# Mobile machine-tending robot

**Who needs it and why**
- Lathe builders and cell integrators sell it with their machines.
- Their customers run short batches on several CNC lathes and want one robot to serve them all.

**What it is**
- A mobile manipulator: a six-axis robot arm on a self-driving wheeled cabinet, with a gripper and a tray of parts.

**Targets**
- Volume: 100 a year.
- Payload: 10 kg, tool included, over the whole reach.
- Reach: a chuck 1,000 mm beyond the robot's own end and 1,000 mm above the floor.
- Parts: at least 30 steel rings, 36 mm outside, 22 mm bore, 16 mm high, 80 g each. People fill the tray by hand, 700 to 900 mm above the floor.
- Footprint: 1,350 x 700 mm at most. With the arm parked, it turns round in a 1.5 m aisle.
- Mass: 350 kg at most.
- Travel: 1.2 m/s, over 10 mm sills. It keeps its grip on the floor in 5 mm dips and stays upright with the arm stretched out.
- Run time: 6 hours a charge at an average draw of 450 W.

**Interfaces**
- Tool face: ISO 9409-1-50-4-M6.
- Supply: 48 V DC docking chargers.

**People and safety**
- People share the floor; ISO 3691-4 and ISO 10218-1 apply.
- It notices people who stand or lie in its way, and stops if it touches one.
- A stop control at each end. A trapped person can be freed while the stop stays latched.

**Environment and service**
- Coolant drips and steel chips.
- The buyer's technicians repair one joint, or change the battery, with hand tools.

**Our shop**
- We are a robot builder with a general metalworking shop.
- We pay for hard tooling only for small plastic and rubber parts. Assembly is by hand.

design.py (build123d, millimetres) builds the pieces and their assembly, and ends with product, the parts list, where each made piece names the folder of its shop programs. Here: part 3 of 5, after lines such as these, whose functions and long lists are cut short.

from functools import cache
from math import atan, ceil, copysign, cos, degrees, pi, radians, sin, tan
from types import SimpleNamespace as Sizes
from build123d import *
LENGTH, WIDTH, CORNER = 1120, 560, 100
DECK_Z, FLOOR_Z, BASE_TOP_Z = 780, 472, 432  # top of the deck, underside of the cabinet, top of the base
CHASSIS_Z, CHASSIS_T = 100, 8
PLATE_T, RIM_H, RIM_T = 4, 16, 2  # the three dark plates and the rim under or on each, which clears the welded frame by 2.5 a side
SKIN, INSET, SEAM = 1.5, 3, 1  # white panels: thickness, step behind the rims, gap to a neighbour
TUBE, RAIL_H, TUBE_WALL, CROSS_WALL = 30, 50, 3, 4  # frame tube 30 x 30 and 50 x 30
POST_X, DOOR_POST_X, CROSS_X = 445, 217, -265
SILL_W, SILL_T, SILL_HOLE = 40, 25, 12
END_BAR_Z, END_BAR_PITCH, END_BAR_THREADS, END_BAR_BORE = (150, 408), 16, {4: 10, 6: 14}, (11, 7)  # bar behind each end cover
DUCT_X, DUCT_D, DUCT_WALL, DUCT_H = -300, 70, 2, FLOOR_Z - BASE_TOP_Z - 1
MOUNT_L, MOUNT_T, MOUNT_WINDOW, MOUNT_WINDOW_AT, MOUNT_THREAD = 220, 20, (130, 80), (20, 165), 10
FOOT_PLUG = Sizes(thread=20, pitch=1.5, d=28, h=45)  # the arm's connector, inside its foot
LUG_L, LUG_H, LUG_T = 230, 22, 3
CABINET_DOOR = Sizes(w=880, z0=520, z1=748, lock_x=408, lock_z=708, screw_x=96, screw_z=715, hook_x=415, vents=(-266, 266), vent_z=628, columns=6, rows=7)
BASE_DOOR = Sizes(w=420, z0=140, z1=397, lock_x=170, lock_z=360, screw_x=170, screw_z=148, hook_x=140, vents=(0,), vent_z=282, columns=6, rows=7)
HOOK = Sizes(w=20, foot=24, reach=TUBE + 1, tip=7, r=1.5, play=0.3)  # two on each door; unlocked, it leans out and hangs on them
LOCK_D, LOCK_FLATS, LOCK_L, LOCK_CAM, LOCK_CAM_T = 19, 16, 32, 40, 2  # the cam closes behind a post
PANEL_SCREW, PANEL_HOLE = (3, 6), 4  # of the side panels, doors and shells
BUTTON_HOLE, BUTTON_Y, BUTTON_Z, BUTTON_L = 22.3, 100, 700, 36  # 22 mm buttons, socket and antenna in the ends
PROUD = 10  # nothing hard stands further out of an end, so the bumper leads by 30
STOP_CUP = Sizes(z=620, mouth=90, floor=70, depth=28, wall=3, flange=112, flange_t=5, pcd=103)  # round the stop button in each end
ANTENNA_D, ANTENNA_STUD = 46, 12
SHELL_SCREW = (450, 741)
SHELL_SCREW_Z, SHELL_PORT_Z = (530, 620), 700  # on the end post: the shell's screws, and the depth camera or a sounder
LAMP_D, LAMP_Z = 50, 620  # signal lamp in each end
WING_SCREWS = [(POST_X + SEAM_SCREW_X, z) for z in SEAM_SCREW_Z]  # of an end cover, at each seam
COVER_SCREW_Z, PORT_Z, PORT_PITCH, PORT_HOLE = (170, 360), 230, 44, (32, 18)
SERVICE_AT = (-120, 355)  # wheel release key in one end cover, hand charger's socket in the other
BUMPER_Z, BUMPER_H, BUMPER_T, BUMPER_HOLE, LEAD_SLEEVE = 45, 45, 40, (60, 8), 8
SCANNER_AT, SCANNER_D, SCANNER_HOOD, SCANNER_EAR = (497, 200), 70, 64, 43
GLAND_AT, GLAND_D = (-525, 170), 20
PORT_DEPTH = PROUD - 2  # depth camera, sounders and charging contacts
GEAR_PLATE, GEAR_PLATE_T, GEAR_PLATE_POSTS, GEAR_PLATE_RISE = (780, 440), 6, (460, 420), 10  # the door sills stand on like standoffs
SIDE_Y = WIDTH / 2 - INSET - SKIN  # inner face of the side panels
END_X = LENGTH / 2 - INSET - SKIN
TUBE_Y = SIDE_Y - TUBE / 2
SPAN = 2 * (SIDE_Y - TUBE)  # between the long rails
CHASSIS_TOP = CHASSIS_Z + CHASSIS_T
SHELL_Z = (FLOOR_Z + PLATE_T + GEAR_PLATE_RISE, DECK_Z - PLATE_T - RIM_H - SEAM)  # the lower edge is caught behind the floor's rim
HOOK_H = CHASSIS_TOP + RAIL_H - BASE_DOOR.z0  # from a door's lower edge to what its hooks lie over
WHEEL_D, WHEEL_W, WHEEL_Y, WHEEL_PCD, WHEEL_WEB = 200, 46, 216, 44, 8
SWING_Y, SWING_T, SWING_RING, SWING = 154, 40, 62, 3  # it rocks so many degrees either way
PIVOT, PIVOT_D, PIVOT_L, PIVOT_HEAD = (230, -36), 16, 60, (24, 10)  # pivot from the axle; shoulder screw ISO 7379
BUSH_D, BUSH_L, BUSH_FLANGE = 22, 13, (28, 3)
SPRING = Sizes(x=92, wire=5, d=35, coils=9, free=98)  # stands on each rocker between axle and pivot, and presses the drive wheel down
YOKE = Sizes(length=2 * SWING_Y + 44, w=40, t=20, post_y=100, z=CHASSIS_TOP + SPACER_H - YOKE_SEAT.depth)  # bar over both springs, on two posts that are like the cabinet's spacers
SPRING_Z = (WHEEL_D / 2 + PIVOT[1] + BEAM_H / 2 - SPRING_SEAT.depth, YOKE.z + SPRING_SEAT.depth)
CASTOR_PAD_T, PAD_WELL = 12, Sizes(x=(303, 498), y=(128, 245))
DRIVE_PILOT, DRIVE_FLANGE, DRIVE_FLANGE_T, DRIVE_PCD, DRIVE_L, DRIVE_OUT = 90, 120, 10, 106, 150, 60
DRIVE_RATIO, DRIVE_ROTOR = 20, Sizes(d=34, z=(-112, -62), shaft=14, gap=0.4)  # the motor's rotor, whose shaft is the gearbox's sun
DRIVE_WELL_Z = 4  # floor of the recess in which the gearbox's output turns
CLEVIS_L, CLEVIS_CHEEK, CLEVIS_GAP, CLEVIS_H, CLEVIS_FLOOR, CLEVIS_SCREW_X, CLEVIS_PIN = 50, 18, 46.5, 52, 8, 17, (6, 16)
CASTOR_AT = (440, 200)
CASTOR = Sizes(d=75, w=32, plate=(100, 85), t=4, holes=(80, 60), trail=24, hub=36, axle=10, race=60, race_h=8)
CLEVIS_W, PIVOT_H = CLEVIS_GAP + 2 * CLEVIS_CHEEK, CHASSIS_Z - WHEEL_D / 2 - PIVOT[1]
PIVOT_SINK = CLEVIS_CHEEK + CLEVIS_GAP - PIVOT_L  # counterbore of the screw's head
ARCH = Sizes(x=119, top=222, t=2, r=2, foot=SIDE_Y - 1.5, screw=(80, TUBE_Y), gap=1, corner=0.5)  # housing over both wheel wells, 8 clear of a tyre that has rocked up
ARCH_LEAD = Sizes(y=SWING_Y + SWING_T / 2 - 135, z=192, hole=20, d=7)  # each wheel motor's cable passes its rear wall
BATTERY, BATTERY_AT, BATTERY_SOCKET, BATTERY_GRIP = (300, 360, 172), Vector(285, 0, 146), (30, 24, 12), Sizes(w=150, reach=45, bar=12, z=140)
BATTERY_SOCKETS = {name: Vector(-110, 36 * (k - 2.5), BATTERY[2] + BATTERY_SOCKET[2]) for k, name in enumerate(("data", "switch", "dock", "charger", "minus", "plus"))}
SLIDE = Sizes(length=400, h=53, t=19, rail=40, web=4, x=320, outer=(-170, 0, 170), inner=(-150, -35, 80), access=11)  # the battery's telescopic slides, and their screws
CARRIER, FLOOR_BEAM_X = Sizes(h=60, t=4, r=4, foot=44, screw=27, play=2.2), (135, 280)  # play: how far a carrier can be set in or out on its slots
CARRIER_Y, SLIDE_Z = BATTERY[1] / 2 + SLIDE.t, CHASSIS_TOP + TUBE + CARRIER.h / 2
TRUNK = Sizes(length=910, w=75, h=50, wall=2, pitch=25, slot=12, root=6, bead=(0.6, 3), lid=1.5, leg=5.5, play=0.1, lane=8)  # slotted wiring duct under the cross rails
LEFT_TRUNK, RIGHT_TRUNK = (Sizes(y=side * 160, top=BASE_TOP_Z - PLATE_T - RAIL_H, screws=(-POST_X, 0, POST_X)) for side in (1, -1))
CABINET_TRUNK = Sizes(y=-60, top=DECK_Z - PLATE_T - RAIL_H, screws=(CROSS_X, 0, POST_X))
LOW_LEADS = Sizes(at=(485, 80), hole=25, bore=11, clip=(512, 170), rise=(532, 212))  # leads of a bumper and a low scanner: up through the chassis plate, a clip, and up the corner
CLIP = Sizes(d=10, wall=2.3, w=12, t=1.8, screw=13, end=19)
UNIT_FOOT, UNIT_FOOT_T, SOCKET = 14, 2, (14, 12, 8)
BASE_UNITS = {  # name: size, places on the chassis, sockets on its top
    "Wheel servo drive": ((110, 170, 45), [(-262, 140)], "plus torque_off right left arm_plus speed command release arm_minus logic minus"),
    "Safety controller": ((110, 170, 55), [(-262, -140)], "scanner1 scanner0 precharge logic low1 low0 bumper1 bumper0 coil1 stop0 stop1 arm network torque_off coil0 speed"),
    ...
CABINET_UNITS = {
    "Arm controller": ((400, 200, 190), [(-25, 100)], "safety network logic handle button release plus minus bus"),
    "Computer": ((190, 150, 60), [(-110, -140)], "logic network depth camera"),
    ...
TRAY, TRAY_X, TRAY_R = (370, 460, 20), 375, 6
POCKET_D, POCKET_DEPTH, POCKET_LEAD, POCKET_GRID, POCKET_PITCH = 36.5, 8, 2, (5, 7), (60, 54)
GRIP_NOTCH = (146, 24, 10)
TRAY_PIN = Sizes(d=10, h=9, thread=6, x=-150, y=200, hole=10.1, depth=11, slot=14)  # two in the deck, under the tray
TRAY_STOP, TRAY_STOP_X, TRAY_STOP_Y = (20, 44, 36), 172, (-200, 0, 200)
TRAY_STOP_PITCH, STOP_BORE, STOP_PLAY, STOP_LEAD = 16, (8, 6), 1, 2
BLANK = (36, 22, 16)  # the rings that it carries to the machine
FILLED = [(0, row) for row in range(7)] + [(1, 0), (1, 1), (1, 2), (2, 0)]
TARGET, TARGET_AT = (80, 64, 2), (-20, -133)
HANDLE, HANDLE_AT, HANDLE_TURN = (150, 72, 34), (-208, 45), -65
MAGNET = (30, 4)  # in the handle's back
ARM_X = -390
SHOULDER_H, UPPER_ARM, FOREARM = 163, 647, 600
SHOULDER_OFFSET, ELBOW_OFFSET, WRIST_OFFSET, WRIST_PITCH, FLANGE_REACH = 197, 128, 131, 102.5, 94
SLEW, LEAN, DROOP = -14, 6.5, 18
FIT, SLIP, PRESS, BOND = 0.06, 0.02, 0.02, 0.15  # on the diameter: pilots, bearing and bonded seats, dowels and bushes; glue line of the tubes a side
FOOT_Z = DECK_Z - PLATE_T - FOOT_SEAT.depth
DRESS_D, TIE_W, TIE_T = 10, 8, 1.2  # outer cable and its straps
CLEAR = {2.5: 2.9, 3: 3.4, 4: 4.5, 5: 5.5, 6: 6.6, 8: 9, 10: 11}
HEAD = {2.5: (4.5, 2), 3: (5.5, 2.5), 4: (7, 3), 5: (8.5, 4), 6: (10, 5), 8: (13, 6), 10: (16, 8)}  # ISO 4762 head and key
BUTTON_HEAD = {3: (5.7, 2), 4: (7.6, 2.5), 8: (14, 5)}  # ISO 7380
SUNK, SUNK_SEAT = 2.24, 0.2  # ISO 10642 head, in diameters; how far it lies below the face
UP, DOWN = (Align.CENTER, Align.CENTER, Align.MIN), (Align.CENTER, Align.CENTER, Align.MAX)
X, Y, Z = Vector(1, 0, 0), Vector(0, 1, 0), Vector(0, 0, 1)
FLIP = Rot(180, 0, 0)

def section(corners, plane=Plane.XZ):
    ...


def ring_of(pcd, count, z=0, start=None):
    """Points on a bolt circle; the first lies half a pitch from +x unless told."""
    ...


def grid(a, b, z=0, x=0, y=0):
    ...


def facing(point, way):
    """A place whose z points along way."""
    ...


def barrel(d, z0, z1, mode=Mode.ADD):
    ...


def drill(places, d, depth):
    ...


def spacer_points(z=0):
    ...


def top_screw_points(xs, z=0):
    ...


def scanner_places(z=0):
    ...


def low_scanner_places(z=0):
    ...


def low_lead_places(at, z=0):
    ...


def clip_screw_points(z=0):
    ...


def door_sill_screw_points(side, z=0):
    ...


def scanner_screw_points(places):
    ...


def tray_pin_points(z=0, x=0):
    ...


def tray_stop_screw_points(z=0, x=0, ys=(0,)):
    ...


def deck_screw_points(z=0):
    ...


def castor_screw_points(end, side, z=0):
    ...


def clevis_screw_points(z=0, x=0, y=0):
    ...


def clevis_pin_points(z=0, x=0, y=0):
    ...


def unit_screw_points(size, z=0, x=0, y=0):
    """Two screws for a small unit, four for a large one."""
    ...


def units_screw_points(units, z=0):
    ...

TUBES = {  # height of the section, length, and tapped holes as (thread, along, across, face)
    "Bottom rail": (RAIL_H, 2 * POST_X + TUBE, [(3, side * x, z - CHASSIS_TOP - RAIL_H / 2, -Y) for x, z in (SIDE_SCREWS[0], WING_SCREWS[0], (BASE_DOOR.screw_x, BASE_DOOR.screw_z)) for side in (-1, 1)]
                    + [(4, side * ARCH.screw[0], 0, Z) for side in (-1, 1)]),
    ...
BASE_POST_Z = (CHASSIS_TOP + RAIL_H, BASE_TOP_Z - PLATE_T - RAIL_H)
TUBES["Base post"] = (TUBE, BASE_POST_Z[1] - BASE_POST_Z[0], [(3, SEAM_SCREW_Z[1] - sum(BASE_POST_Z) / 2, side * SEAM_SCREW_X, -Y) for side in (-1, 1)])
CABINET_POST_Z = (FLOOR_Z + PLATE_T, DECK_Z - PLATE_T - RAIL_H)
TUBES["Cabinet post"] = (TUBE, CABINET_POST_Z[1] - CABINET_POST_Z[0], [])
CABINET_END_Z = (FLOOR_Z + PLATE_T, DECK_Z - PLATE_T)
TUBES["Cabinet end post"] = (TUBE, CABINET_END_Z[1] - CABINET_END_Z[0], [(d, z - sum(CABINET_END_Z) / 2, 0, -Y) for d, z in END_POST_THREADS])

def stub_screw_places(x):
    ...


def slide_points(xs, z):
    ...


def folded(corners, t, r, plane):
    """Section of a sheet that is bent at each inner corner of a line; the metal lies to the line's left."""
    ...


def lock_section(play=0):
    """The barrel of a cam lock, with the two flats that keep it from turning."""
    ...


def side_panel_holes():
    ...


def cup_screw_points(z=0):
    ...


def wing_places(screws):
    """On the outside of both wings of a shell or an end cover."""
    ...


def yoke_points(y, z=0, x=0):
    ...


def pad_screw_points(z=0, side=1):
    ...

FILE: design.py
def make_shoulder_screw():
    """ISO 7379; the head bears on z = 0."""
    (head, h), r, tip = PIVOT_HEAD, PIVOT_D / 2 - 0.02, -PIVOT_L - CLEVIS_CHEEK
    with BuildPart() as screw:
        revolve(section([(0, h), (head / 2, h, 0.8), (head / 2, 0), (r, 0), (r, -PIVOT_L), (6, -PIVOT_L), (6, tip, 1), (0, tip)]), Axis.Z)
        extrude(key_socket(8, h), -6, mode=Mode.SUBTRACT)
    return screw.part


def make_bush():
    with BuildPart() as bush:
        barrel(BUSH_D + 2 * PRESS, -BUSH_L, 0)
        barrel(BUSH_FLANGE[0], 0, BUSH_FLANGE[1])
        barrel(PIVOT_D + 0.02, -BUSH_L, BUSH_FLANGE[1], Mode.SUBTRACT)
    return bush.part


DRIVE_OUT_Z = WHEEL_Y - WHEEL_WEB / 2 - SWING_Y - SWING_T / 2  # from the arm's outer face to the wheel's web


def make_wheel_drive():
    """Gearhead, motor, brake and encoder; z = 0 on the arm's outer face, the wheel at +z."""
    with BuildPart() as case:
        r = (DRIVE_PILOT - FIT) / 2
        revolve(section([(0, -DRIVE_L), (38, -DRIVE_L, 3), (38, -118), (40, -118), (40, -SWING_T - 10), (r, -SWING_T - 10, 1), (r, 0), (DRIVE_FLANGE / 2, 0), (DRIVE_FLANGE / 2, DRIVE_FLANGE_T, 1),
                         (42, DRIVE_FLANGE_T), (42, 24, 2), (DRIVE_OUT / 2 + 0.3, 24), (DRIVE_OUT / 2 + 0.3, DRIVE_WELL_Z), (0, DRIVE_WELL_Z)]), Axis.Z)
        drill(ring_of(DRIVE_PCD, 6, DRIVE_FLANGE_T), CLEAR[6], DRIVE_FLANGE_T)
        add(make_wheel_drive_rotor(DRIVE_ROTOR.gap), mode=Mode.SUBTRACT)
    return case.part


def make_wheel_drive_rotor(room=0):
    """Turns DRIVE_RATIO times for each turn of the wheel."""
    # planets, ring gear and bearings are left out
    r = DRIVE_ROTOR
    with BuildPart() as rotor:
        barrel(r.d + 2 * room, r.z[0] - room, r.z[1] + room)
        barrel(r.shaft + 2 * room, r.z[1], DRIVE_WELL_Z + room)
    return rotor.part


def make_wheel_drive_output():
    with BuildPart() as output:
        barrel(DRIVE_OUT, DRIVE_WELL_Z + 0.3, DRIVE_OUT_Z)
        barrel(24 - FIT, DRIVE_OUT_Z, DRIVE_OUT_Z + 6)
        drill(ring_of(WHEEL_PCD, 4, DRIVE_OUT_Z), 8, 15)
    return output.part


def make_drive_wheel():
    r, w, web = WHEEL_D / 2, WHEEL_W / 2, WHEEL_WEB / 2
    with BuildPart() as wheel:
        revolve(section([(12, -web), (r - 26, -web), (r - 22, -w), (r, -w, 4), (r, w, 4), (r - 22, w), (r - 26, web), (12, web)]), Axis.Z)
        drill(ring_of(WHEEL_PCD, 4, web), CLEAR[8], WHEEL_WEB)
    return wheel.part


def arch_screw_points(z=0):
    return grid(2 * ARCH.screw[0], 2 * ARCH.screw[1], z)


def arch_lead_places(x):
    return [facing((x, side * ARCH_LEAD.y, ARCH_LEAD.z), -X) for side in (-1, 1)]


def make_wheel_housing():
    """Folded box over both wheel wells, with a foot on each bottom rail. A bead of sealant closes its corners and its foot line."""
    a, bend, end = ARCH, ARCH.r + ARCH.t, SPAN / 2 + ARCH.t
    low, rail, knee = CHASSIS_TOP + a.gap, CHASSIS_TOP + RAIL_H + a.t, a.top - bend
    with BuildPart() as housing:
        extrude(folded([(a.x, low), (a.x, a.top), (-a.x, a.top), (-a.x, low)], a.t, a.r, Plane.XZ), end - bend, both=True)
        extrude(folded([(a.foot, rail), (end, rail), (end, a.top), (-end, a.top), (-end, rail), (-a.foot, rail)], a.t, a.r, Plane.YZ), a.x - bend, both=True)
        with Locations(*[(side * (a.x - a.t / 2), 0, low) for side in (-1, 1)]):  # below the bends, the walls run on into the corners
            Box(a.t, SPAN - 2 * a.corner, knee - low, align=UP)
        for side in (1, -1):
            extrude(folded([(side * a.foot, rail), (side * end, rail), (side * end, knee)][::side], a.t, a.r, Plane.YZ), a.x, both=True)
        drill(arch_screw_points(rail), CLEAR[4] + 1, a.t)
        drill(arch_lead_places(-a.x), ARCH_LEAD.hole, a.t)
    return housing.part


CASTOR_AXLE = Vector(-CASTOR.trail, 0, CASTOR.d / 2 - CHASSIS_Z)


def make_castor_plate():
    c = CASTOR
    with BuildPart() as plate:
        with BuildSketch():
            RectangleRounded(*c.plate, 6)
        extrude(amount=-c.t)
        drill(grid(*c.holes), CLEAR[8], c.t)
        barrel(c.race - 6, -c.t - c.race_h / 2, -c.t)
        barrel(12, -2 * c.t - c.race_h - 0.2, -c.t)  # king pin
        barrel(18, -2 * c.t - c.race_h - 3, -2 * c.t - c.race_h - 0.2)
    return plate.part


def make_castor_fork():
    c = CASTOR
    top = -c.t - c.race_h
    with BuildPart() as fork:
        extrude(section([(c.race / 2, top), (-c.race / 2, top), (CASTOR_AXLE.X - 13, CASTOR_AXLE.Z - 12, 6), (CASTOR_AXLE.X + 13, CASTOR_AXLE.Z - 12, 6), (c.race / 2, top - 12)]), c.hub / 2 + c.t, both=True)
        with Locations((0, 0, top - c.t)):
            Box(3 * c.d, c.hub, CHASSIS_Z, align=DOWN, mode=Mode.SUBTRACT)
        barrel(c.race, top, top + c.race_h / 2 - 0.1)
        barrel(12.2, top - c.t, 0, Mode.SUBTRACT)
        with Locations(facing(CASTOR_AXLE, Y)):
            Cylinder(c.axle / 2, c.hub + 2 * c.t + 1)
    return fork.part


def make_castor_wheel():
    c = CASTOR
    with BuildPart() as wheel:
        with Locations(facing(CASTOR_AXLE, Y)):
            Cylinder(c.d / 2, c.w)
            fillet(wheel.edges().filter_by(GeomType.CIRCLE), 4)
            Cylinder(c.axle, c.hub - 0.4)
            Cylinder(c.axle / 2 + 0.05, c.hub, mode=Mode.SUBTRACT)
    return wheel.part


# ================================================================ electrical units and fittings
def battery_thread_places():
    return [facing((SLIDE.x + x - BATTERY_AT.X, side * BATTERY[1] / 2, SLIDE_Z - BATTERY_AT.Z), Y * side) for x in SLIDE.inner for side in (-1, 1)]


def make_battery():
    """Steel case with a grip at each end, and threads for its slides."""
    g = BATTERY_GRIP
    with BuildPart() as battery:
        with BuildSketch(Plane.XY.offset(g.z)):
            RectangleRounded(BATTERY[0] + 2 * g.reach, g.w, g.bar + 6)
            RectangleRounded(BATTERY[0] + 2 * (g.reach - g.bar), g.w - 2 * g.bar, 6, mode=Mode.SUBTRACT)
        extrude(amount=g.bar)
        with BuildSketch(Plane.XZ):
            RectangleRounded(BATTERY[0], BATTERY[2], 6, align=(Align.CENTER, Align.MIN))
        extrude(amount=BATTERY[1] / 2, both=True)
        with Locations(*BATTERY_SOCKETS.values()):
            Box(*BATTERY_SOCKET, align=DOWN)
        drill(battery_thread_places(), 5, 12)
    return battery.part


def make_slide():
    """Outer rail, open toward +x; z = 0 on the battery's side."""
    # its middle rail, balls, stops and latch are left out
    with BuildPart() as rail:
        with Locations((0, 0, SLIDE.t)):
            Box(SLIDE.length, SLIDE.h, SLIDE.t - 2, align=DOWN)
        with Locations((2, 0, 0)):
            Box(SLIDE.length, SLIDE.rail + 0.1, SLIDE.t - SLIDE.web, align=UP, mode=Mode.SUBTRACT)
        drill(slide_points(SLIDE.outer, SLIDE.t), 5, SLIDE.web)
        drill(slide_points(SLIDE.inner, SLIDE.t), SLIDE.access, SLIDE.web)
    return rail.part


def make_slide_runner():
    with BuildPart() as rail:
        Box(SLIDE.length - 4, SLIDE.rail, SLIDE.t - SLIDE.web - 1, align=UP)
        with Locations((0, 0, 2)):
            Box(SLIDE.length, SLIDE.rail - 4, SLIDE.t, align=UP, mode=Mode.SUBTRACT)
        drill(slide_points(SLIDE.inner, 2), CLEAR[5], 2)
    return rail.part

def socket_points(size, sockets):
    """The tops of a unit's sockets by name, in one or two rows along y."""
    names = sockets.split()
    rows = 2 if len(names) > 10 else 1
    count = ceil(len(names) / rows)
    return {name: Vector((k % rows - (rows - 1) / 2) * (SOCKET[0] + 4), (k // rows - (count - 1) / 2) * (size[1] - 4) / count, size[2] + SOCKET[2]) for k, name in enumerate(names)}


def make_unit(size, _, sockets):
    """A cased electrical unit with two feet and keyed sockets."""
    with BuildPart() as unit:
        Box(*size, align=UP)
        chamfer(unit.edges().group_by(Axis.Z)[-1], 1.5)
        Box(size[0] + 2 * UNIT_FOOT, size[1], UNIT_FOOT_T, align=UP)
        drill(unit_screw_points(size, UNIT_FOOT_T), CLEAR[4] + 0.3, UNIT_FOOT_T)
        with Locations(*socket_points(size, sockets).values()):
            Box(*SOCKET, align=DOWN)
        if size[0] > 100:  # cooling ribs
            with Locations(*[(side * x, 0, size[2]) for side in (-1, 1) for x in range(20, size[0] // 2 - 5, 10 if size[0] < 300 else 25)]):
                Box(4, size[1] - 20, 6, mode=Mode.SUBTRACT)
    return unit.part


def make_scanner():
    """Hangs under the base's top plate; z = 0 on that plate's underside."""
    with BuildPart() as scanner:
        barrel(SCANNER_D, -50, 0)
        with BuildSketch():
            SlotOverall(2 * SCANNER_EAR + 14, 20, rotation=90)
        extrude(amount=-10)
        barrel(SCANNER_HOOD, 0, PLATE_T + 4)
        drill([(0, side * SCANNER_EAR, 0) for side in (-1, 1)], 4, 10)
    return scanner.part


def make_scanner_window():
    with BuildPart() as window:
        revolve(section([(0, PLATE_T + 4), (SCANNER_HOOD / 2 - 6, PLATE_T + 4), (SCANNER_HOOD / 2, PLATE_T + 32), (SCANNER_HOOD / 2, PLATE_T + 36, 1), (0, PLATE_T + 36)]), Axis.Z)
    return window.part


def make_port_unit():
    """Charging contacts, depth camera or sounder on an end; x runs across the body."""
    with BuildPart() as unit:
        with BuildSketch():
            RectangleRounded(130, 60, 10)
        extrude(amount=PORT_DEPTH)
        with Locations(*[(side * 40, 0, PORT_DEPTH) for side in (-1, 1)]):
            Cylinder(14, 2, align=UP)
        with Locations((PORT_HOLE[0], 0, 0)):  # sleeve of its lead, through the cover
            Cylinder(PORT_HOLE[1] / 2 - 1, LEAD_SLEEVE, align=DOWN)
        points = [(0, side * PORT_PITCH / 2, PORT_DEPTH) for side in (-1, 1)]
        drill(points, CLEAR[4], PORT_DEPTH)
        drill(points, 8, PORT_DEPTH - 4)
    return unit.part


def make_button(head, rise):
    """22 mm panel button or connector, with its contacts inside; its collar seats on z = 0."""
    body = [(0, -BUTTON_L), (10, -BUTTON_L, 1), (10, -12), (11, -12, 0.5), (11, 0), (15, 0), (15, 6, 1)]
    knob = [(9, 6), (9, rise / 2 + 1), (head / 2, rise / 2 + 1), (head / 2, rise, head / 8)] if head > 30 else [(head / 2, 6), (head / 2, rise, 1)]
    with BuildPart() as button:
        revolve(section(body + knob + [(0, rise)]), Axis.Z)
    return button.part


def make_antenna():
    """Its puck lies outside the steel shell; it seats on z = 0."""
    with BuildPart() as antenna:
        revolve(section([(0, -ANTENNA_STUD), (11, -ANTENNA_STUD, 0.5), (11, 0), (ANTENNA_D / 2, 0), (ANTENNA_D / 2, PROUD, 4), (0, PROUD)]), Axis.Z)
    return antenna.part


def make_signal_lamp():
    """Domed lens on a 22 mm body; it seats on z = 0."""
    with BuildPart() as lamp:
        revolve(section([(0, -BUTTON_L), (10, -BUTTON_L, 1), (10, -12), (11, -12, 0.5), (11, 0), (LAMP_D / 2, 0), (LAMP_D / 2, PROUD), (0, PROUD)]), Axis.Z)
        fillet(lamp.edges().group_by(Axis.Z)[-1], PROUD - 2)
    return lamp.part


def make_trunking():
    """Hangs by its back, which is z = 0; a bead on the fingers' tips takes the lid."""
    t, (bead, tip) = TRUNK, TRUNK.bead
    half = [(t.w / 2, 0), (t.w / 2, tip + bead - t.h), (t.w / 2 + bead, tip - t.h), (t.w / 2 + bead, tip / 2 - t.h), (t.w / 2, -t.h), (t.w / 2 - t.wall, -t.h), (t.w / 2 - t.wall, -t.wall)]
    with BuildPart() as trunking:
        extrude(section(half + [(-y, z) for y, z in half[::-1]], Plane.YZ), t.length / 2, both=True)
        with Locations((0, 0, -t.root)), GridLocations(t.pitch, 0, t.length // t.pitch - 1, 1):
            Box(t.slot, 2 * t.w, t.h, align=DOWN, mode=Mode.SUBTRACT)
        drill([(x, 0, 0) for x in {*LEFT_TRUNK.screws, *CABINET_TRUNK.screws}], CLEAR[4] + 0.5, t.wall)
    return trunking.part


def make_trunking_lid():
    t, (bead, tip) = TRUNK, TRUNK.bead
    inner, top = t.w / 2 + bead + t.play, t.leg - t.h
    half = [(inner + t.lid, -t.h - t.lid), (inner + t.lid, top), (inner, top), (inner - bead, tip + bead - t.h), (inner, tip - t.h), (inner, -t.h)]
    with BuildPart() as lid:
        extrude(section(half + [(-y, z) for y, z in half[::-1]], Plane.YZ), t.length / 2, both=True)
    return lid.part


def make_cable_clip():
    """Lies on z = 0; the leads run along y."""
    # band and lining are drawn as one
    c = CLIP
    with BuildPart() as clip:
        with BuildSketch(Plane.XZ):
            Rectangle(c.end, c.t, align=Align.MIN)
            with Locations((0, c.d / 2 + c.wall)):
                Circle(c.d / 2 + c.wall)
                Circle(c.d / 2, mode=Mode.SUBTRACT)
        extrude(amount=c.w / 2, both=True)
        drill([(c.screw, 0, c.t)], CLEAR[5], c.t)
    return clip.part


def make_lock():
    with BuildPart() as lock:
        extrude(lock_section(), -LOCK_L)
        revolve(section([(0, 0), (11.5, 0), (11.5, 3.5, 1.5), (7, 3.5), (7, 3), (0, 3)]), Axis.Z)
        drill([Pos(0, 0, -LOCK_L) * FLIP], 4, 10)
        with Locations((0, 0, 3)):
            Box(2, 9, 6, align=DOWN, mode=Mode.SUBTRACT)
    return lock.part


def make_panel_nut(d):
    with BuildPart() as nut:
        with BuildSketch(Plane.XY.offset(-SKIN)):
            RegularPolygon(d / 2 + 1.5, 6, major_radius=False, rotation=30)
            Circle(d / 2, mode=Mode.SUBTRACT)
        extrude(amount=-4)
    return nut.part


def make_lock_cam():
    with BuildPart() as cam:
        with BuildSketch(Plane.XY.offset(-LOCK_L)):
            with Locations((LOCK_CAM / 2 - 4, 0)):
                SlotOverall(LOCK_CAM + 8, 16)
            Circle(CLEAR[4] / 2, mode=Mode.SUBTRACT)
        extrude(amount=-LOCK_CAM_T)
    return cam.part


def make_gland():
    with BuildPart() as gland:
        revolve(section([(DRESS_D / 2 + 0.5, -8), (GLAND_D / 2, -8), (GLAND_D / 2, 0), (12, 0), (12, 28, 4), (DRESS_D / 2 + 0.5, 28)]), Axis.Z)
        with BuildSketch():
            RegularPolygon(12.5, 6, major_radius=False)
            Circle(11, mode=Mode.SUBTRACT)
        extrude(amount=5)
    return gland.part


def make_foot_connector():
    """Screwed into the arm's mounting plate, whose top is z = 0; drawn with its plug on."""
    p = FOOT_PLUG
    with BuildPart() as connector:
        revolve(section([(0, -MOUNT_T), (p.thread / 2, -MOUNT_T, 1), (p.thread / 2, 0), (p.d / 2, 0), (p.d / 2, p.h, 4), (0, p.h)]), Axis.Z)
        extrude(key_socket(p.d + 2, 0), 5)
    return connector.part


def make_tool_socket():
    with BuildPart() as socket:
        revolve(section([(0, -6), (4, -6), (4, 0), (5.5, 0), (5.5, 3, 0.5), (4, 3), (4, 9), (0, 9)]), Axis.Z)
    return socket.part


# ================================================================ on the deck
def pocket_point(column, row, z=0):
    return Vector((column - (POCKET_GRID[0] - 1) / 2) * POCKET_PITCH[0], (row - (POCKET_GRID[1] - 1) / 2) * POCKET_PITCH[1], z)


def pocket_points(z=0):
    return [pocket_point(column, row, z) for column in range(POCKET_GRID[0]) for row in range(POCKET_GRID[1])]


def tray_outline():
    with BuildSketch() as outline:
        RectangleRounded(*TRAY[:2], TRAY_R)
    return outline.sketch


def tray_notches():
    """Finger notches under both ends."""
    with BuildSketch() as notches:
        with Locations((0, TRAY[1] / 2), (0, -TRAY[1] / 2)):
            RectangleRounded(GRIP_NOTCH[0], 2 * GRIP_NOTCH[1], 10)
    return notches.sketch


def tray_bays():
    """Open bays in the tray's edge, round the three stops."""
    width, length, _ = TRAY_STOP
    with BuildSketch() as bays:
        with Locations(*[(TRAY_STOP_X + width / 2, y) for y in TRAY_STOP_Y]):
            RectangleRounded(2 * (width + STOP_PLAY), length + 2 * STOP_PLAY, 5 + STOP_PLAY)
    return bays.sketch


def tray_slot():
    """The second pin only clocks the tray."""
    with BuildSketch() as slot:
        with Locations(tray_pin_points()[1]):
            SlotOverall(TRAY_PIN.slot, TRAY_PIN.hole, rotation=90)
    return slot.sketch


def make_tray():
    """Lifts off by its finger notches; the stops lead it down onto two pins."""
    h = TRAY[2]
    with BuildPart() as tray:
        extrude(tray_outline(), h)
        extrude(tray_notches(), GRIP_NOTCH[2], mode=Mode.SUBTRACT)
        extrude(tray_bays(), h, mode=Mode.SUBTRACT)
        drill(pocket_points(h), POCKET_D, POCKET_DEPTH)
        with Locations(*pocket_points(h)):
            Cone(POCKET_D / 2, POCKET_D / 2 + POCKET_LEAD, POCKET_LEAD, align=DOWN, mode=Mode.SUBTRACT)
        drill([Pos(tray_pin_points()[0]) * FLIP], TRAY_PIN.hole, TRAY_PIN.depth)
        extrude(tray_slot(), TRAY_PIN.depth, mode=Mode.SUBTRACT)
    return tray.part


def make_tray_pin():
    p = TRAY_PIN
    with BuildPart() as pin:
        revolve(section([(0, -PLATE_T - 2), (p.thread / 2, -PLATE_T - 2, 0.5), (p.thread / 2, 0), (p.d / 2, 0), (p.d / 2, p.h - 3.5), (p.d / 2 - 2, p.h), (0, p.h)]), Axis.Z)
        extrude(key_socket(3, p.h), -3, mode=Mode.SUBTRACT)
    return pin.part


def tray_stop_outline():
    with BuildSketch() as outline:
        RectangleRounded(*TRAY_STOP[:2], 5)
    return outline.sketch


def make_tray_stop():
    with BuildPart() as stop:
        extrude(tray_stop_outline(), TRAY_STOP[2])
        chamfer(stop.edges().group_by(Axis.Z)[-1], STOP_LEAD)
        drill(tray_stop_screw_points(TRAY_STOP[2]), CLEAR[4], TRAY_STOP[2])
        drill(tray_stop_screw_points(TRAY_STOP[2]), *STOP_BORE)
    return stop.part


def make_blank():
    d, bore, h = BLANK
    with BuildPart() as ring:
        revolve(section([(bore / 2, 0, 1), (d / 2, 0, 1), (d / 2, h, 1), (bore / 2, h, 1)]), Axis.Z)
    return ring.part


def target_blank():
    with BuildSketch() as blank:
        RectangleRounded(*TARGET[:2], 2)
    return blank.sketch


def make_target():
    with BuildPart() as plate:
        extrude(target_blank(), TARGET[2])
    return plate.part


def make_handle():
    with BuildPart() as handle:
        Box(*HANDLE, align=UP)
        fillet(handle.edges().filter_by(Axis.Z), 16)
        fillet(handle.edges().group_by(Axis.Z)[-1], 6)
        with Locations(*[(x, 0, HANDLE[2]) for x in (-40, 0, 40)]):
            Cylinder(9, 2, align=UP)
        add(make_magnet(), mode=Mode.SUBTRACT)
    return handle.part


def make_magnet():
    with BuildPart() as magnet:
        barrel(MAGNET[0], 0, MAGNET[1])
    return magnet.part


# ================================================================ fasteners
def key_socket(across, z):
    with BuildSketch(Plane.XY.offset(z)) as socket:
        RegularPolygon(across / 2, 6, major_radius=False)
    return socket.sketch


def make_screw(kind, d, length):
    head, key = HEAD[d]
    tip = [(d / 2, -length, d / 10), (0, -length)]
    with BuildPart() as screw:
        if kind == "ISO4762":
            top, corners = d, [(0, d), (head / 2, d, d / 10), (head / 2, 0), (d / 2, 0)]
        elif kind == "ISO7380":
            r, key = BUTTON_HEAD[d][0] / 2, BUTTON_HEAD[d][1]
            top, corners = 0.55 * d, [(0, 0.55 * d), (0.4 * d, 0.55 * d), (0.8 * r, 0.36 * d), (r, 0.08 * d), (r, 0), (d / 2, 0)]
        elif kind == "ISO10642":
            top, key, corners = 0, HEAD[d][1] - (0.5 if d < 5 else 1), [(0, 0), (SUNK * d / 2, 0), (d / 2, -(SUNK - 1) * d / 2)]
        else:
            top, key, corners = 0, d / 2, [(0, 0), (d / 2, 0)]
        revolve(section(corners + tip), Axis.Z)
        extrude(key_socket(key, top), -0.4 * d, mode=Mode.SUBTRACT)
    return screw.part


def make_pin(d, length):
    with BuildPart() as pin:
        revolve(section([(0, 0), (d / 2, 0, d / 10), (d / 2, length, d / 10), (0, length)]), Axis.Z)
    return pin.part


def make_drive_pin(d, length, _):
    """ISO 2342 headless screw with a plain shank; its slotted end is z = 0."""
    with BuildPart() as pin:
        revolve(section([(0, 0), (d / 2, 0, d / 10), (d / 2, -length, d / 10), (0, -length)]), Axis.Z)
        Box(d / 7, d, 0.6 * d, mode=Mode.SUBTRACT)
    return pin.part


def make_standoff(d, across, length, stud):
    """Hexagon standoff: stud below z = 0, thread in its top."""
    with BuildPart() as standoff:
        extrude(key_socket(across, 0), length)
        barrel(d, -stud, 0)
        drill([(0, 0, length)], d, min(length - 2, 10))
    return standoff.part


# ================================================================ where each copy stands, and the order in which it goes in
PLACES, BODIES, JOINS, JOINTS, COUPLES, DRIVES, STOPS, SPRINGS, WHEELS, ORDER = {}, {"chassis": []}, [], [], [], [], [], [], [], []
SCREW_NAMES = {"ISO4762": "Cap screw", "ISO7380": "Button screw", "ISO10642": "Countersunk screw", "ISO4026": "Set screw"}
HOME = Location()


def xyz(v):
    return [round(c, 4) for c in Vector(v)]


def point(at, p=(0, 0, 0)):
    return (at * Pos(Vector(p))).position


def way(at, v=Z):
    return point(at, v) - at.position


def copies(piece, body, *places):
    known = PLACES.setdefault(piece, [])
    names = [f"{piece}-{len(known) + k + 1}" for k in range(len(places))]
    known += [at if isinstance(at, Location) else Pos(at) for at in places]
    BODIES.setdefault(body, []).extend(names)
    return names


def step(steps, names, start=None, travel=0, **how):
    steps.append({"put": names, **({"from": xyz(start), "travel": travel} if start else {}), **how})
    return names


def put(steps, piece, body, at, start=None, travel=0, **how):
    return step(steps, copies(piece, body, at), start, travel, **how)[0]


def put_group(steps, name, inner, start=None, travel=0, **how):
    steps.append({"group": name, "steps": inner})
    step(steps, ["@" + name], start, travel, **how)


def screw_name(kind, size, lock="thread lock"):
    return f"{SCREW_NAMES[kind]} M{size[0]}x{size[1]}, {lock}"


def screw(steps, kind, size, body, places, at=HOME, turn=HOME, deep=0, lock="thread lock", aside=None):
    """Screws with their bearing faces at places, so deep in a recess; those that point one way go in together, brought from aside where something stands over them."""
    places = [at * (p if isinstance(p, Location) else Pos(p)) * turn for p in places]
    places = [p * Pos(0, 0, -SUNK_SEAT) for p in places] if kind == "ISO10642" else places
    names, ways = copies(screw_name(kind, size, lock), body, *places), {}
    for name, place in zip(names, places):
        ways.setdefault(tuple(xyz(way(place))), []).append(name)
    for start, together in ways.items():
        if aside:
            step(steps, together, path=[xyz(Vector(start) * (size[1] + 2 + deep)), xyz(aside)])
        else:
            step(steps, together, start, size[1] + 2 + deep)
    return names


def join(how, name, *others):
    JOINS.extend([name, other, how] for other in others)


def hinge(name, on, moves, at, **more):
    JOINTS.append({"name": name, "type": "hinge", "on": on, "moves": moves, "at": xyz(at.position), "axis": xyz(way(at)), **more})


def placed(piece, shape):
    return [at * shape for at in PLACES[piece]]


def upright(x, y, z, turn=0):
    """A post: its length stands along z, its tapped face looks to -y, then it is turned."""
    return Pos(x, y, z) * Rot(0, 0, turn) * Rot(0, -90, 0)


SIDES = (HOME, Rot(0, 0, 180))  # the side toward -y with the end toward +x, and their opposites
SIDE_FACE = Pos(0, -SIDE_Y, 0) * Plane.XZ.location  # inner face of a side panel, z outward
BUS_CLIP = Plane((CROSS_X, -CABINET_TRUNK.y - CLIP.screw, CABINET_TRUNK.top), x_dir=Y, z_dir=-Z).location  # holds the arm's bus under a cross rail


def end_face(y, z):
    return Plane((END_X + SKIN, y, z), x_dir=Y, z_dir=X).location


def fit_units(steps, units, z, lift, aside):
    for name, (_, places, _) in units.items():
        for at in places:
            put(steps, name, "chassis", Pos(*at, z), path=[[0, 0, lift], xyz(aside)])
    screw(steps, "ISO4762", (4, 10), "chassis", units_screw_points(units, z + UNIT_FOOT_T), deep=lift, aside=aside)


def fit_door(steps, name, door, side):
    at, inner = side * SIDE_FACE, []
    locks = [at * Pos(end * door.lock_x, door.lock_z, SKIN) * Rot(0, 0, 90 - 90 * end) for end in (-1, 1)]
    panel = put(inner, name, "chassis", at)
    hooks = [side * Pos(end * door.hook_x, -SIDE_Y, door.z0 + HOOK_H + HOOK.play) * Rot(0, 0, 90) for end in (-1, 1)]
    join("weld", panel, *step(inner, copies("Door hook", "chassis", *hooks), -way(at), 10))
    join("glue", panel, *step(inner, copies("Filter mat", "chassis", *[at * Pos(x, door.vent_z, 0) for x in door.vents]), -way(at), 10))
    step(inner, copies("Door lock", "chassis", *locks), way(at), 35)
    step(inner, copies("Door lock nut", "chassis", *locks), -way(at), 35)
    leaning = {"at": xyz(point(at, (0, door.z0, 0))), "axis": xyz(way(at, X)), "angle": 2.5}
    put_group(steps, f"{panel} with locks", inner, turn=leaning, path=[[0, 0, HOOK.tip], xyz(way(at) * 45)])
    screw(steps, "ISO7380", PANEL_SCREW, "chassis", [(end * door.screw_x, door.screw_z, SKIN) for end in (-1, 1)], at)
    for lock in locks:  # a key turns each cam; it is drawn fast and locked, and so goes on from inside
        way_in = [xyz(-way(at) * 12), xyz(-way(lock, X) * (290 if door is CABINET_DOOR else 70)), [0, 0, 120]]
        put(steps, "Door lock cam", "chassis", lock, path=way_in)
        put(steps, screw_name("ISO7380", (4, 8)), "chassis", lock * Pos(0, 0, -LOCK_L - LOCK_CAM_T) * FLIP, path=way_in)


def fit_button(steps, piece, at, panel=SKIN):
    put(steps, piece, "chassis", at, way(at), BUTTON_L + 5)
    put(steps, "Button nut", "chassis", at * Pos(0, 0, SKIN - panel), -way(at), BUTTON_L + 2)


def slide_place(side):
    """On the battery's side, z outward."""
    return Plane((SLIDE.x, side * BATTERY[1] / 2, SLIDE_Z), x_dir=X, z_dir=Y * side).location


def fit_port_unit(piece, at):
    put(ORDER, piece, "chassis", at, way(at), 20)
    screw(ORDER, "ISO4762", (4, 12), "chassis", [(0, end * PORT_PITCH / 2, 4) for end in (-1, 1)], at, lock="nylon patch")  # a liquid lock would crack the sounders' ABS


def hang_trunking(trunk):
    trunk.copy = put(ORDER, "Trunking", "chassis", Pos(0, trunk.y, trunk.top), -X, LENGTH)
    screw(ORDER, "ISO7380", (4, 8), "chassis", [(x, trunk.y, trunk.top - TRUNK.wall) for x in trunk.screws], turn=FLIP, deep=TRUNK.h)


def close_trunking(trunk):
    """Once its leads are laid."""
    join("snap", put(ORDER, "Trunking lid", "chassis", Pos(0, trunk.y, trunk.top), path=[[0, 0, -TRUNK.leg - 1], [-LENGTH, 0, 0]]), trunk.copy)


def weld_rim(steps, plate, z, start):
    """Stitch welded from inside, so that the plate stays flat."""
    halves = [put(steps, "Rim", "chassis", side * Pos(0, 0, z), start, 20) for side in SIDES]
    join("weld", plate, *halves)


def build_base_frame():
    """MIG welded in a jig, the long seams in stitches, then powder coated."""
    plate = put(ORDER, "Chassis plate", "chassis", Pos(0, 0, CHASSIS_Z))
    join("weld", plate, *step(ORDER, copies("Yoke post", "chassis", *yoke_points(YOKE.post_y, CHASSIS_TOP, SPRING.x)), Z, 10))
    top_z, rails = BASE_POST_Z[1] + RAIL_H / 2, []
    for side in SIDES:
        rail = put(ORDER, "Bottom rail", "chassis", side * Pos(0, -TUBE_Y, CHASSIS_TOP + RAIL_H / 2), Z, 10)
        posts = step(ORDER, copies("Base post", "chassis", *[side * upright(end * x, -TUBE_Y, sum(BASE_POST_Z) / 2) for x in (DOOR_POST_X, POST_X) for end in (-1, 1)]), Z, 10)
        rails.append(put(ORDER, "Base top rail", "chassis", side * Pos(0, -TUBE_Y, top_z), Z, 10))
        join("weld", plate, rail)
        join("weld", rail, *posts)
        join("weld", rails[-1], *posts)
    beams = step(ORDER, copies("Floor beam", "chassis", *[Pos(x, 0, CHASSIS_TOP + TUBE / 2) * Rot(0, 0, 90) for x in FLOOR_BEAM_X]), Z, 330)  # they stiffen the plate round the pivots
    for beam in beams:
        join("weld", beam, plate, "Bottom rail-1", "Bottom rail-2")
    join("weld", plate, *step(ORDER, copies("Bumper rail", "chassis", *[side * Pos(0, 0, CHASSIS_Z) for side in SIDES]), -Z, 10))
    crosses = step(ORDER, copies("Cross rail", "chassis", *[Pos(x, 0, top_z) * Rot(0, 0, 90) for x in (-POST_X, 0, POST_X)]), Z, 60)
    for rail in rails:
        join("weld", rail, *crosses)
    for cross, x in zip(crosses[::2], (-POST_X, POST_X)):  # the cabinet stands on these, through holes in the base's top
        join("weld", cross, *step(ORDER, copies("Cabinet spacer", "chassis", *[p for p in spacer_points(BASE_TOP_Z - PLATE_T) if p.X == x]), Z, 10))
    for cross, side in zip(crosses[::-2], SIDES):
        join("weld", cross, put(ORDER, "End stub", "chassis", side * Pos(END_X - TUBE, 0, 0), way(side, X), 10))


def fit_castor(steps, k, body, end, side):
    at, fork, wheel = Pos(end * CASTOR_AT[0], side * CASTOR_AT[1], CHASSIS_Z), f"castor {k} fork", f"castor {k} wheel"
    parts = step(steps, copies("Castor plate", body, at) + copies("Castor fork", fork, at) + copies("Castor wheel", wheel, at), -Z, 20)
    screw(steps, "ISO7380", (8, 12), body, castor_screw_points(end, side, CHASSIS_Z - CASTOR.t), turn=FLIP, deep=CHASSIS_Z)
    hinge(f"castor {k} swivel", body, fork, at)
    hinge(wheel, fork, wheel, at * facing(CASTOR_AXLE, Y))
    WHEELS.append([wheel, parts[2]])


def build_wheel_unit(hand, sign, castor):
    """A drive wheel and a front castor share a sprung rocker, so both follow a sill or a dip, and all six wheels resist roll.

    For a new tyre, the wheel housing and the yoke come off, that side is jacked up and the pivot screw drawn; the dowelled bracket stays.
    """
    arm_body, wheel_body, rotor_body, y, steps = f"{hand} swing arm", f"{hand} wheel", f"{hand} drive rotor", sign * SWING_Y, []
    arm_at, out = Pos(0, y + SWING_T / 2, WHEEL_D / 2) * Plane.XZ.location, Y * sign
    drive = Plane((0, y + sign * SWING_T / 2, WHEEL_D / 2), x_dir=X, z_dir=out).location
    pivot, bracket_at = Vector(PIVOT[0], y, WHEEL_D / 2 + PIVOT[1]), Pos(PIVOT[0], y, CHASSIS_Z) * Rot(0, 0, 90 - 90 * sign) * FLIP
    hinge(f"{hand} suspension", "chassis", arm_body, facing(pivot, -Y), range=[-SWING, SWING])
    for body in (wheel_body, rotor_body):
        hinge(body, arm_body, body, facing(drive.position, Y))
    bracket = put(steps, "Pivot bracket", "chassis", bracket_at)
    join("press", bracket, *step(steps, copies("Dowel {}x{}".format(*CLEVIS_PIN), "chassis", *clevis_pin_points(CHASSIS_Z - CLEVIS_FLOOR, PIVOT[0], y)), Z, 20))
    put_group(ORDER, f"{hand} bracket", steps, -Z, 20)
    screw(ORDER, "ISO4762", (6, 60), "chassis", clevis_screw_points(CLEVIS_H), bracket_at)
    steps = []
    arm = put(steps, "Swing arm", arm_body, arm_at)
    join("press", arm, *[put(steps, "Pivot bush", arm_body, facing(pivot + Y * end * SWING_T / 2, Y * end), Y * end, 20) for end in (-1, 1)])
    case, rotor, output = step(steps, copies("Wheel drive", arm_body, drive) + copies("Wheel drive rotor", rotor_body, drive) + copies("Wheel drive output", wheel_body, drive), out, DRIVE_L + 5)
    screw(steps, "ISO4762", (6, 25), arm_body, ring_of(DRIVE_PCD, 6, DRIVE_FLANGE_T), drive)
    wheel = put(steps, "Drive wheel", wheel_body, drive * Pos(0, 0, DRIVE_OUT_Z + WHEEL_WEB / 2), out, 30)
    screw(steps, "ISO4762", (8, 20), wheel_body, ring_of(WHEEL_PCD, 4, DRIVE_OUT_Z + WHEEL_WEB), drive)
    put(steps, "Castor pad", arm_body, Pos(0, 0, CHASSIS_Z) if sign > 0 else Pos(0, 0, CHASSIS_Z + CASTOR_PAD_T) * FLIP, Z, 10)
    screw(steps, "ISO4762", (8, 30), arm_body, pad_screw_points(CHASSIS_Z + CASTOR_PAD_T, sign))
    fit_castor(steps, castor, arm_body, 1, sign)
    put_group(ORDER, f"{hand} wheel unit", steps, -Z, 180)
    put(ORDER, "Pivot screw", "chassis", facing(pivot + out * (CLEVIS_W / 2 - PIVOT_SINK), out), out, 85)
    STOPS.extend({"joint": f"{hand} suspension", "at": angle, "between": [arm, "Chassis plate-1"]} for angle in (-SWING, SWING))
    COUPLES.append({"follows": rotor_body, "drive": wheel_body, "ratio": DRIVE_RATIO, "between": [rotor, output], "unit": True})
    DRIVES.append({"joint": wheel_body, "by": [case, rotor], "rated": 23, "peak": 68, "speed": 860, "brake": True})  # 1.27 and 3.8 N m through a gearbox that passes 90%
    WHEELS.append([wheel_body, wheel])


def fit_wheel_springs():
    """Each keeps its drive wheel pressed on the floor, also where the chassis rests on its other three points.

    The yoke's screws catch while the springs are still free, and are drawn down by turns until it seats on its posts.
    """
    for hand, sign in (("left", 1), ("right", -1)):
        foot, head = (Vector(SPRING.x, sign * SWING_Y, z) for z in SPRING_Z)
        spring = put(ORDER, "Wheel spring", "chassis", Pos(foot), path=[[0, 0, WHEEL_D / 2], [0, sign * WIDTH / 2, 0]])
        SPRINGS.append({"copy": spring, "from": ["chassis", xyz(head)], "to": [f"{hand} swing arm", xyz(foot)]})
    put(ORDER, "Spring yoke", "chassis", Pos(SPRING.x, 0, YOKE.z), path=[[0, 0, RAIL_H], [0, -WIDTH, 0]])
    screw(ORDER, "ISO4762", (10, 45), "chassis", yoke_points(YOKE.post_y, YOKE.z + YOKE.t, SPRING.x))


def build_battery():
    """It rides on two slides that latch shut and open, and is drawn out over the low scanner once cover and end bar are off."""
    # in use it is latched shut and plugged in behind the screwed cover, so pack and runners are drawn fast, without their 400 mm of service travel
    steps = []
    put(steps, "Battery", "chassis", Pos(BATTERY_AT))
    for side in (-1, 1):
        at = slide_place(side)
        step(steps, copies("Battery slide", "chassis", at) + copies("Battery slide runner", "chassis", at), way(at), 20)
        screw(steps, "ISO4762", (5, 12), "chassis", slide_points(SLIDE.inner, 2), at, deep=SLIDE.t)
        put(steps, "Slide carrier", "chassis", Pos(SLIDE.x, side * CARRIER_Y, CHASSIS_TOP + TUBE) * Rot(0, 0, 90 - 90 * side), way(at), 20)
        screw(steps, "ISO4762", (5, 8), "chassis", slide_points(SLIDE.outer, SLIDE.t + CARRIER.t), at)
    put_group(ORDER, "battery on slides", steps, X, 480)
    screw(ORDER, "ISO4762", (6, 16), "chassis", [(x, side * (CARRIER_Y + CARRIER.screw), CHASSIS_TOP + TUBE + CARRIER.t) for x in FLOOR_BEAM_X for side in (-1, 1)])


def fit_wheel_housing():
    """It goes in through a door's opening."""
    steps = []
    put(steps, "Wheel housing", "chassis", HOME)
    step(steps, copies("Wheel housing grommet", "chassis", *arch_lead_places(ARCH.t / 2 - ARCH.x)), -X, 10)
    put_group(ORDER, "wheel housing", steps, path=[[0, 0, RAIL_H + 5], [0, -WIDTH, 0]])
    for side in SIDES:
        screw(ORDER, "ISO7380", (4, 8), "chassis", arch_screw_points(CHASSIS_TOP + RAIL_H + ARCH.t)[:2], side, aside=way(side, -Y) * TUBE)


def fit_scanners(steps, places):
    for at in places:
        step(steps, copies("Laser scanner", "chassis", at) + copies("Laser scanner window", "chassis", at), -Z, 60)


def build_base():
    build_base_frame()
    for trunk in (LEFT_TRUNK, RIGHT_TRUNK):
        hang_trunking(trunk)
    for hand, sign, rear, front in (("left", 1, 4, 3), ("right", -1, 1, 2)):
        fit_castor(ORDER, rear, "chassis", -1, sign)
        build_wheel_unit(hand, sign, front)
    fit_wheel_springs()
    fit_scanners(ORDER, low_scanner_places(CHASSIS_Z))
    screw(ORDER, "ISO4762", (4, 16), "chassis", scanner_screw_points(low_scanner_places(CHASSIS_TOP)))
    step(ORDER, copies("Chassis grommet", "chassis", *low_lead_places(LOW_LEADS.at, CHASSIS_Z + CHASSIS_T / 2)), Z, 15)
    step(ORDER, copies("Cable clip", "chassis", *low_lead_places(LOW_LEADS.clip, CHASSIS_TOP)), Z, 15)
    screw(ORDER, "ISO4762", (5, 8), "chassis", clip_screw_points(CHASSIS_TOP + CLIP.t))
    fit_wheel_housing()
    build_battery()
    fit_units(ORDER, BASE_UNITS, CHASSIS_TOP, 100, -X * 400)  # from the rear, under the trunking
    for trunk in (LEFT_TRUNK, RIGHT_TRUNK):
        close_trunking(trunk)
    for side in SIDES:
        panel = put(ORDER, "Base side panel", "chassis", side * SIDE_FACE, way(side, -Y), 20)
        screw(ORDER, "ISO7380", PANEL_SCREW, "chassis", [(x, z, SKIN) for x, z in side_panel_holes()], side * SIDE_FACE)
        join("glue", panel, put(ORDER, "Flank edge", "chassis", side * Pos(0, -SIDE_Y - SKIN, BUMPER_Z), way(side, -Y), 50))
        fit_door(ORDER, "Base door", BASE_DOOR, side)
    for side, unit, fitting in zip(SIDES, ("Sounder", "Charging contacts"), ("Wheel release key", "Charger socket")):
        put(ORDER, "End bar", "chassis", side * Pos(END_X - TUBE, 0, 0), way(side, X), 40)
        screw(ORDER, "ISO4762", (6, 35), "chassis", stub_screw_places(END_X - END_BAR_BORE[1]), side, deep=END_BAR_BORE[1])
        steps = []
        cover = put(steps, "Base end cover", "chassis", side)
        fit_button(steps, fitting, side * end_face(*SERVICE_AT))
        put_group(ORDER, f"{cover} with fitting", steps, way(side, X), 120)
        screw(ORDER, "ISO7380", (4, 8), "chassis", [side * end_face(0, z) for z in COVER_SCREW_Z])
        screw(ORDER, "ISO7380", PANEL_SCREW, "chassis", wing_places(WING_SCREWS), side)
        fit_port_unit(unit, side * end_face(0, PORT_Z))
        join("glue", cover, put(ORDER, "Bumper", "chassis", side * Pos(0, 0, BUMPER_Z), way(side, X), 120))
    steps, under = [], BASE_TOP_Z - PLATE_T
    plate = put(steps, "Base top", "chassis", Pos(0, 0, under))
    weld_rim(steps, plate, under - RIM_H, -Z)
    join("weld", plate, put(steps, "Cable duct", "chassis", Pos(DUCT_X, 0, BASE_TOP_Z), Z, 10))
    put(steps, "Duct grommet", "chassis", Pos(DUCT_X, 0, under + PLATE_T / 2), -Z, 15)
    fit_scanners(steps, scanner_places(under))
    screw(steps, "ISO10642", (4, 12), "chassis", scanner_screw_points(scanner_places(BASE_TOP_Z)))
    put_group(ORDER, "base top", steps, Z, 110)
    screw(ORDER, "ISO10642", (4, 12), "chassis", top_screw_points((-POST_X, 0, POST_X), BASE_TOP_Z))

def build_cabinet_frame():
    steps, floor_top, rail_z, rails = [], FLOOR_Z + PLATE_T, CABINET_POST_Z[1] + RAIL_H / 2, []
    floor = put(steps, "Cabinet floor", "chassis", Pos(0, 0, FLOOR_Z))
    weld_rim(steps, floor, floor_top, Z)
    sills = step(steps, copies("Cabinet sill", "chassis", *[Pos(end * POST_X, 0, floor_top) * Rot(0, 0, 90) for end in (-1, 1)]), Z, 30)
    join("weld", floor, *sills)
    for side, ends in zip(SIDES, (sills, sills[::-1])):
        posts = step(steps, copies("Cabinet post", "chassis", *[side * upright(end * POST_X, -TUBE_Y, sum(CABINET_POST_Z) / 2) for end in (-1, 1)]), Z, 30)
        for sill, post in zip(ends, posts):
            join("weld", sill, post)
        rests = step(steps, copies("Door rest", "chassis", *[side * upright(end * CABINET_DOOR.hook_x, -TUBE_Y, floor_top + TUBES["Door rest"][1] / 2) for end in (-1, 1)]), Z, 30)
        join("weld", floor, *posts, *rests, put(steps, "Cabinet end post", "chassis", side * upright(END_X - TUBE / 2, 0, sum(CABINET_END_Z) / 2, 90), Z, 30))
        rails.append(put(steps, "Cabinet rail", "chassis", side * Pos(0, -TUBE_Y, rail_z), Z, 10))
        join("weld", rails[-1], *posts, put(steps, "Door lug", "chassis", side * SIDE_FACE * Pos(0, CABINET_POST_Z[1], -LUG_T), -Z, 10))
    mount = put(steps, "Arm mounting plate", "chassis", Pos(ARM_X, 0, DECK_Z - PLATE_T - MOUNT_T), Z, 30)
    crosses = step(steps, copies("Cross rail", "chassis", *[Pos(x, 0, rail_z) * Rot(0, 0, 90) for x in (CROSS_X, 0, POST_X)]), Z, 60)
    for rail in rails:
        join("weld", rail, mount, *crosses)
    put(steps, "Duct grommet", "chassis", Pos(DUCT_X, 0, FLOOR_Z + PLATE_T / 2), Z, 15)
    put_group(ORDER, "cabinet frame", steps, Z, 30)
    screw(ORDER, "ISO4762", (10, 45), "chassis", spacer_points(floor_top + SILL_T))
    return rails


def build_cabinet():
    rails, steps, plate_z = build_cabinet_frame(), [], FLOOR_Z + PLATE_T + GEAR_PLATE_RISE
    hang_trunking(CABINET_TRUNK)
    put(ORDER, "Cable clip", "chassis", BUS_CLIP, -Z, 15)
    screw(ORDER, "ISO7380", (4, 8), "chassis", [(CLIP.screw, 0, CLIP.t)], BUS_CLIP)
    step(ORDER, copies("Plate standoff", "chassis", *grid(*GEAR_PLATE_POSTS, FLOOR_Z + PLATE_T)), Z, 10)
    put(steps, "Equipment plate", "chassis", Pos(0, 0, plate_z))
    fit_units(steps, CABINET_UNITS, plate_z + GEAR_PLATE_T, 220, Y * WIDTH)
    put_group(ORDER, "controls", steps, path=[[0, 0, 12], [0, 520, 0]])
    screw(ORDER, "ISO4762", (4, 12), "chassis", grid(*GEAR_PLATE_POSTS, plate_z + GEAR_PLATE_T))
    close_trunking(CABINET_TRUNK)
    for side, sign, rail in zip(SIDES, (-1, 1), rails):
        out = Y * sign * 2 * TUBE
        step(ORDER, copies("Plate standoff", "chassis", *door_sill_screw_points(sign, FLOOR_Z + PLATE_T)), path=[[0, 0, 2 * RIM_H], xyz(out)])
        put(ORDER, "Cabinet door sill", "chassis", side * SIDE_FACE, path=[[0, 0, RIM_H], xyz(out)])
        screw(ORDER, "ISO7380", (4, 8), "chassis", door_sill_screw_points(sign, SHELL_Z[0] + SKIN), deep=2 * RIM_H, aside=out)
        join("glue", put(ORDER, "Cabinet door header", "chassis", side * SIDE_FACE, Y * sign, 10), rail)
    for side, unit, fittings in zip(SIDES, ("Depth camera", "Sounder"), (("Antenna", "Arm release button"), ("Power button", "Handle connector"))):
        steps, cup = [], side * end_face(-BUTTON_Y, STOP_CUP.z)
        shell = put(steps, "Cabinet shell", "chassis", side)
        put(steps, "Stop button cup", "chassis", cup, -way(cup), 10)
        screw(steps, "ISO7380", PANEL_SCREW, "chassis", cup_screw_points(), cup)
        fit_button(steps, "Emergency stop button", cup * Pos(0, 0, -STOP_CUP.depth), STOP_CUP.wall)
        fit_button(steps, "Signal lamp", side * end_face(BUTTON_Y, LAMP_Z))
        for fitting, y in zip(fittings, (-BUTTON_Y, BUTTON_Y)):
            fit_button(steps, fitting, side * end_face(y, BUTTON_Z))
        put_group(ORDER, f"{shell} with fittings", steps, path=[[0, 0, RIM_H - GEAR_PLATE_RISE + 2], xyz(way(side, X) * 150)])
        screw(ORDER, "ISO7380", PANEL_SCREW, "chassis", wing_places([SHELL_SCREW]) + [end_face(0, z) for z in SHELL_SCREW_Z], side)
        fit_port_unit(unit, side * end_face(0, SHELL_PORT_Z))
    for side in SIDES:
        fit_door(ORDER, "Cabinet door", CABINET_DOOR, side)
    put(ORDER, "Foot connector", "chassis", FOOT, Z, MOUNT_T + 5)
    steps = []
    deck = put(steps, "Deck", "chassis", Pos(0, 0, DECK_Z - PLATE_T))
    weld_rim(steps, deck, DECK_Z - PLATE_T - RIM_H, -Z)
    put(steps, "Cable gland", "chassis", Pos(*GLAND_AT, DECK_Z), Z, 15)
    put(steps, "Gland nut", "chassis", Pos(*GLAND_AT, DECK_Z - PLATE_T + SKIN), -Z, 20)
    put_group(ORDER, "deck", steps, Z, 30)
    screw(ORDER, "ISO10642", (4, 12), "chassis", deck_screw_points(DECK_Z))
    return deck


def build_deck(deck):
    top = DECK_Z + TRAY[2]
    step(ORDER, copies("Tray pin", "chassis", *tray_pin_points(DECK_Z, TRAY_X)), Z, 10)
    step(ORDER, copies("Tray stop", "chassis", *[Pos(TRAY_X + TRAY_STOP_X, y, DECK_Z) for y in TRAY_STOP_Y]), Z, 20)
    screw(ORDER, "ISO4762", (4, 35), "chassis", tray_stop_screw_points(DECK_Z + TRAY_STOP[2] - STOP_BORE[1], TRAY_X + TRAY_STOP_X, TRAY_STOP_Y), deep=STOP_BORE[1])
    tray = put(ORDER, "Tray", "chassis", Pos(TRAY_X, 0, DECK_Z), Z, 40)
    join("rests", tray, deck)
    for blank in step(ORDER, copies("Workpiece", "chassis", *[pocket_point(*at, top - POCKET_DEPTH) + X * TRAY_X for at in FILLED]), Z, 20):
        join("rests", blank, tray)
    join("glue", put(ORDER, "Calibration plate", "chassis", Pos(*TARGET_AT, DECK_Z), Z, 10), deck)
    _, magnet = step(ORDER, copies("Control handle", "chassis", HANDLE_PLACE) + copies("Control handle magnet", "chassis", HANDLE_PLACE), Z, 10)
    join("magnet", magnet, deck)


HANDLE_PLACE = Pos(*HANDLE_AT, DECK_Z) * Rot(0, 0, HANDLE_TURN)

# The arm in its own frame: it reaches along +x, and its links are offset toward +y.
ARM = Pos(ARM_X, 0, FOOT_Z) * Rot(0, 0, SLEW)
UPPER, FORE = Vector(-sin(radians(LEAN)), 0, cos(radians(LEAN))), Vector(cos(radians(DROOP)), 0, -sin(radians(DROOP)))
P1 = Z * SHOULDER_H
P2 = P1 + Y * SHOULDER_OFFSET
P3 = P2 + UPPER * UPPER_ARM
P3_FORE = P3 - Y * ELBOW_OFFSET
P4 = P3_FORE + FORE * FOREARM
P5 = P4 + Y * WRIST_OFFSET
P6 = P5 + X * WRIST_PITCH
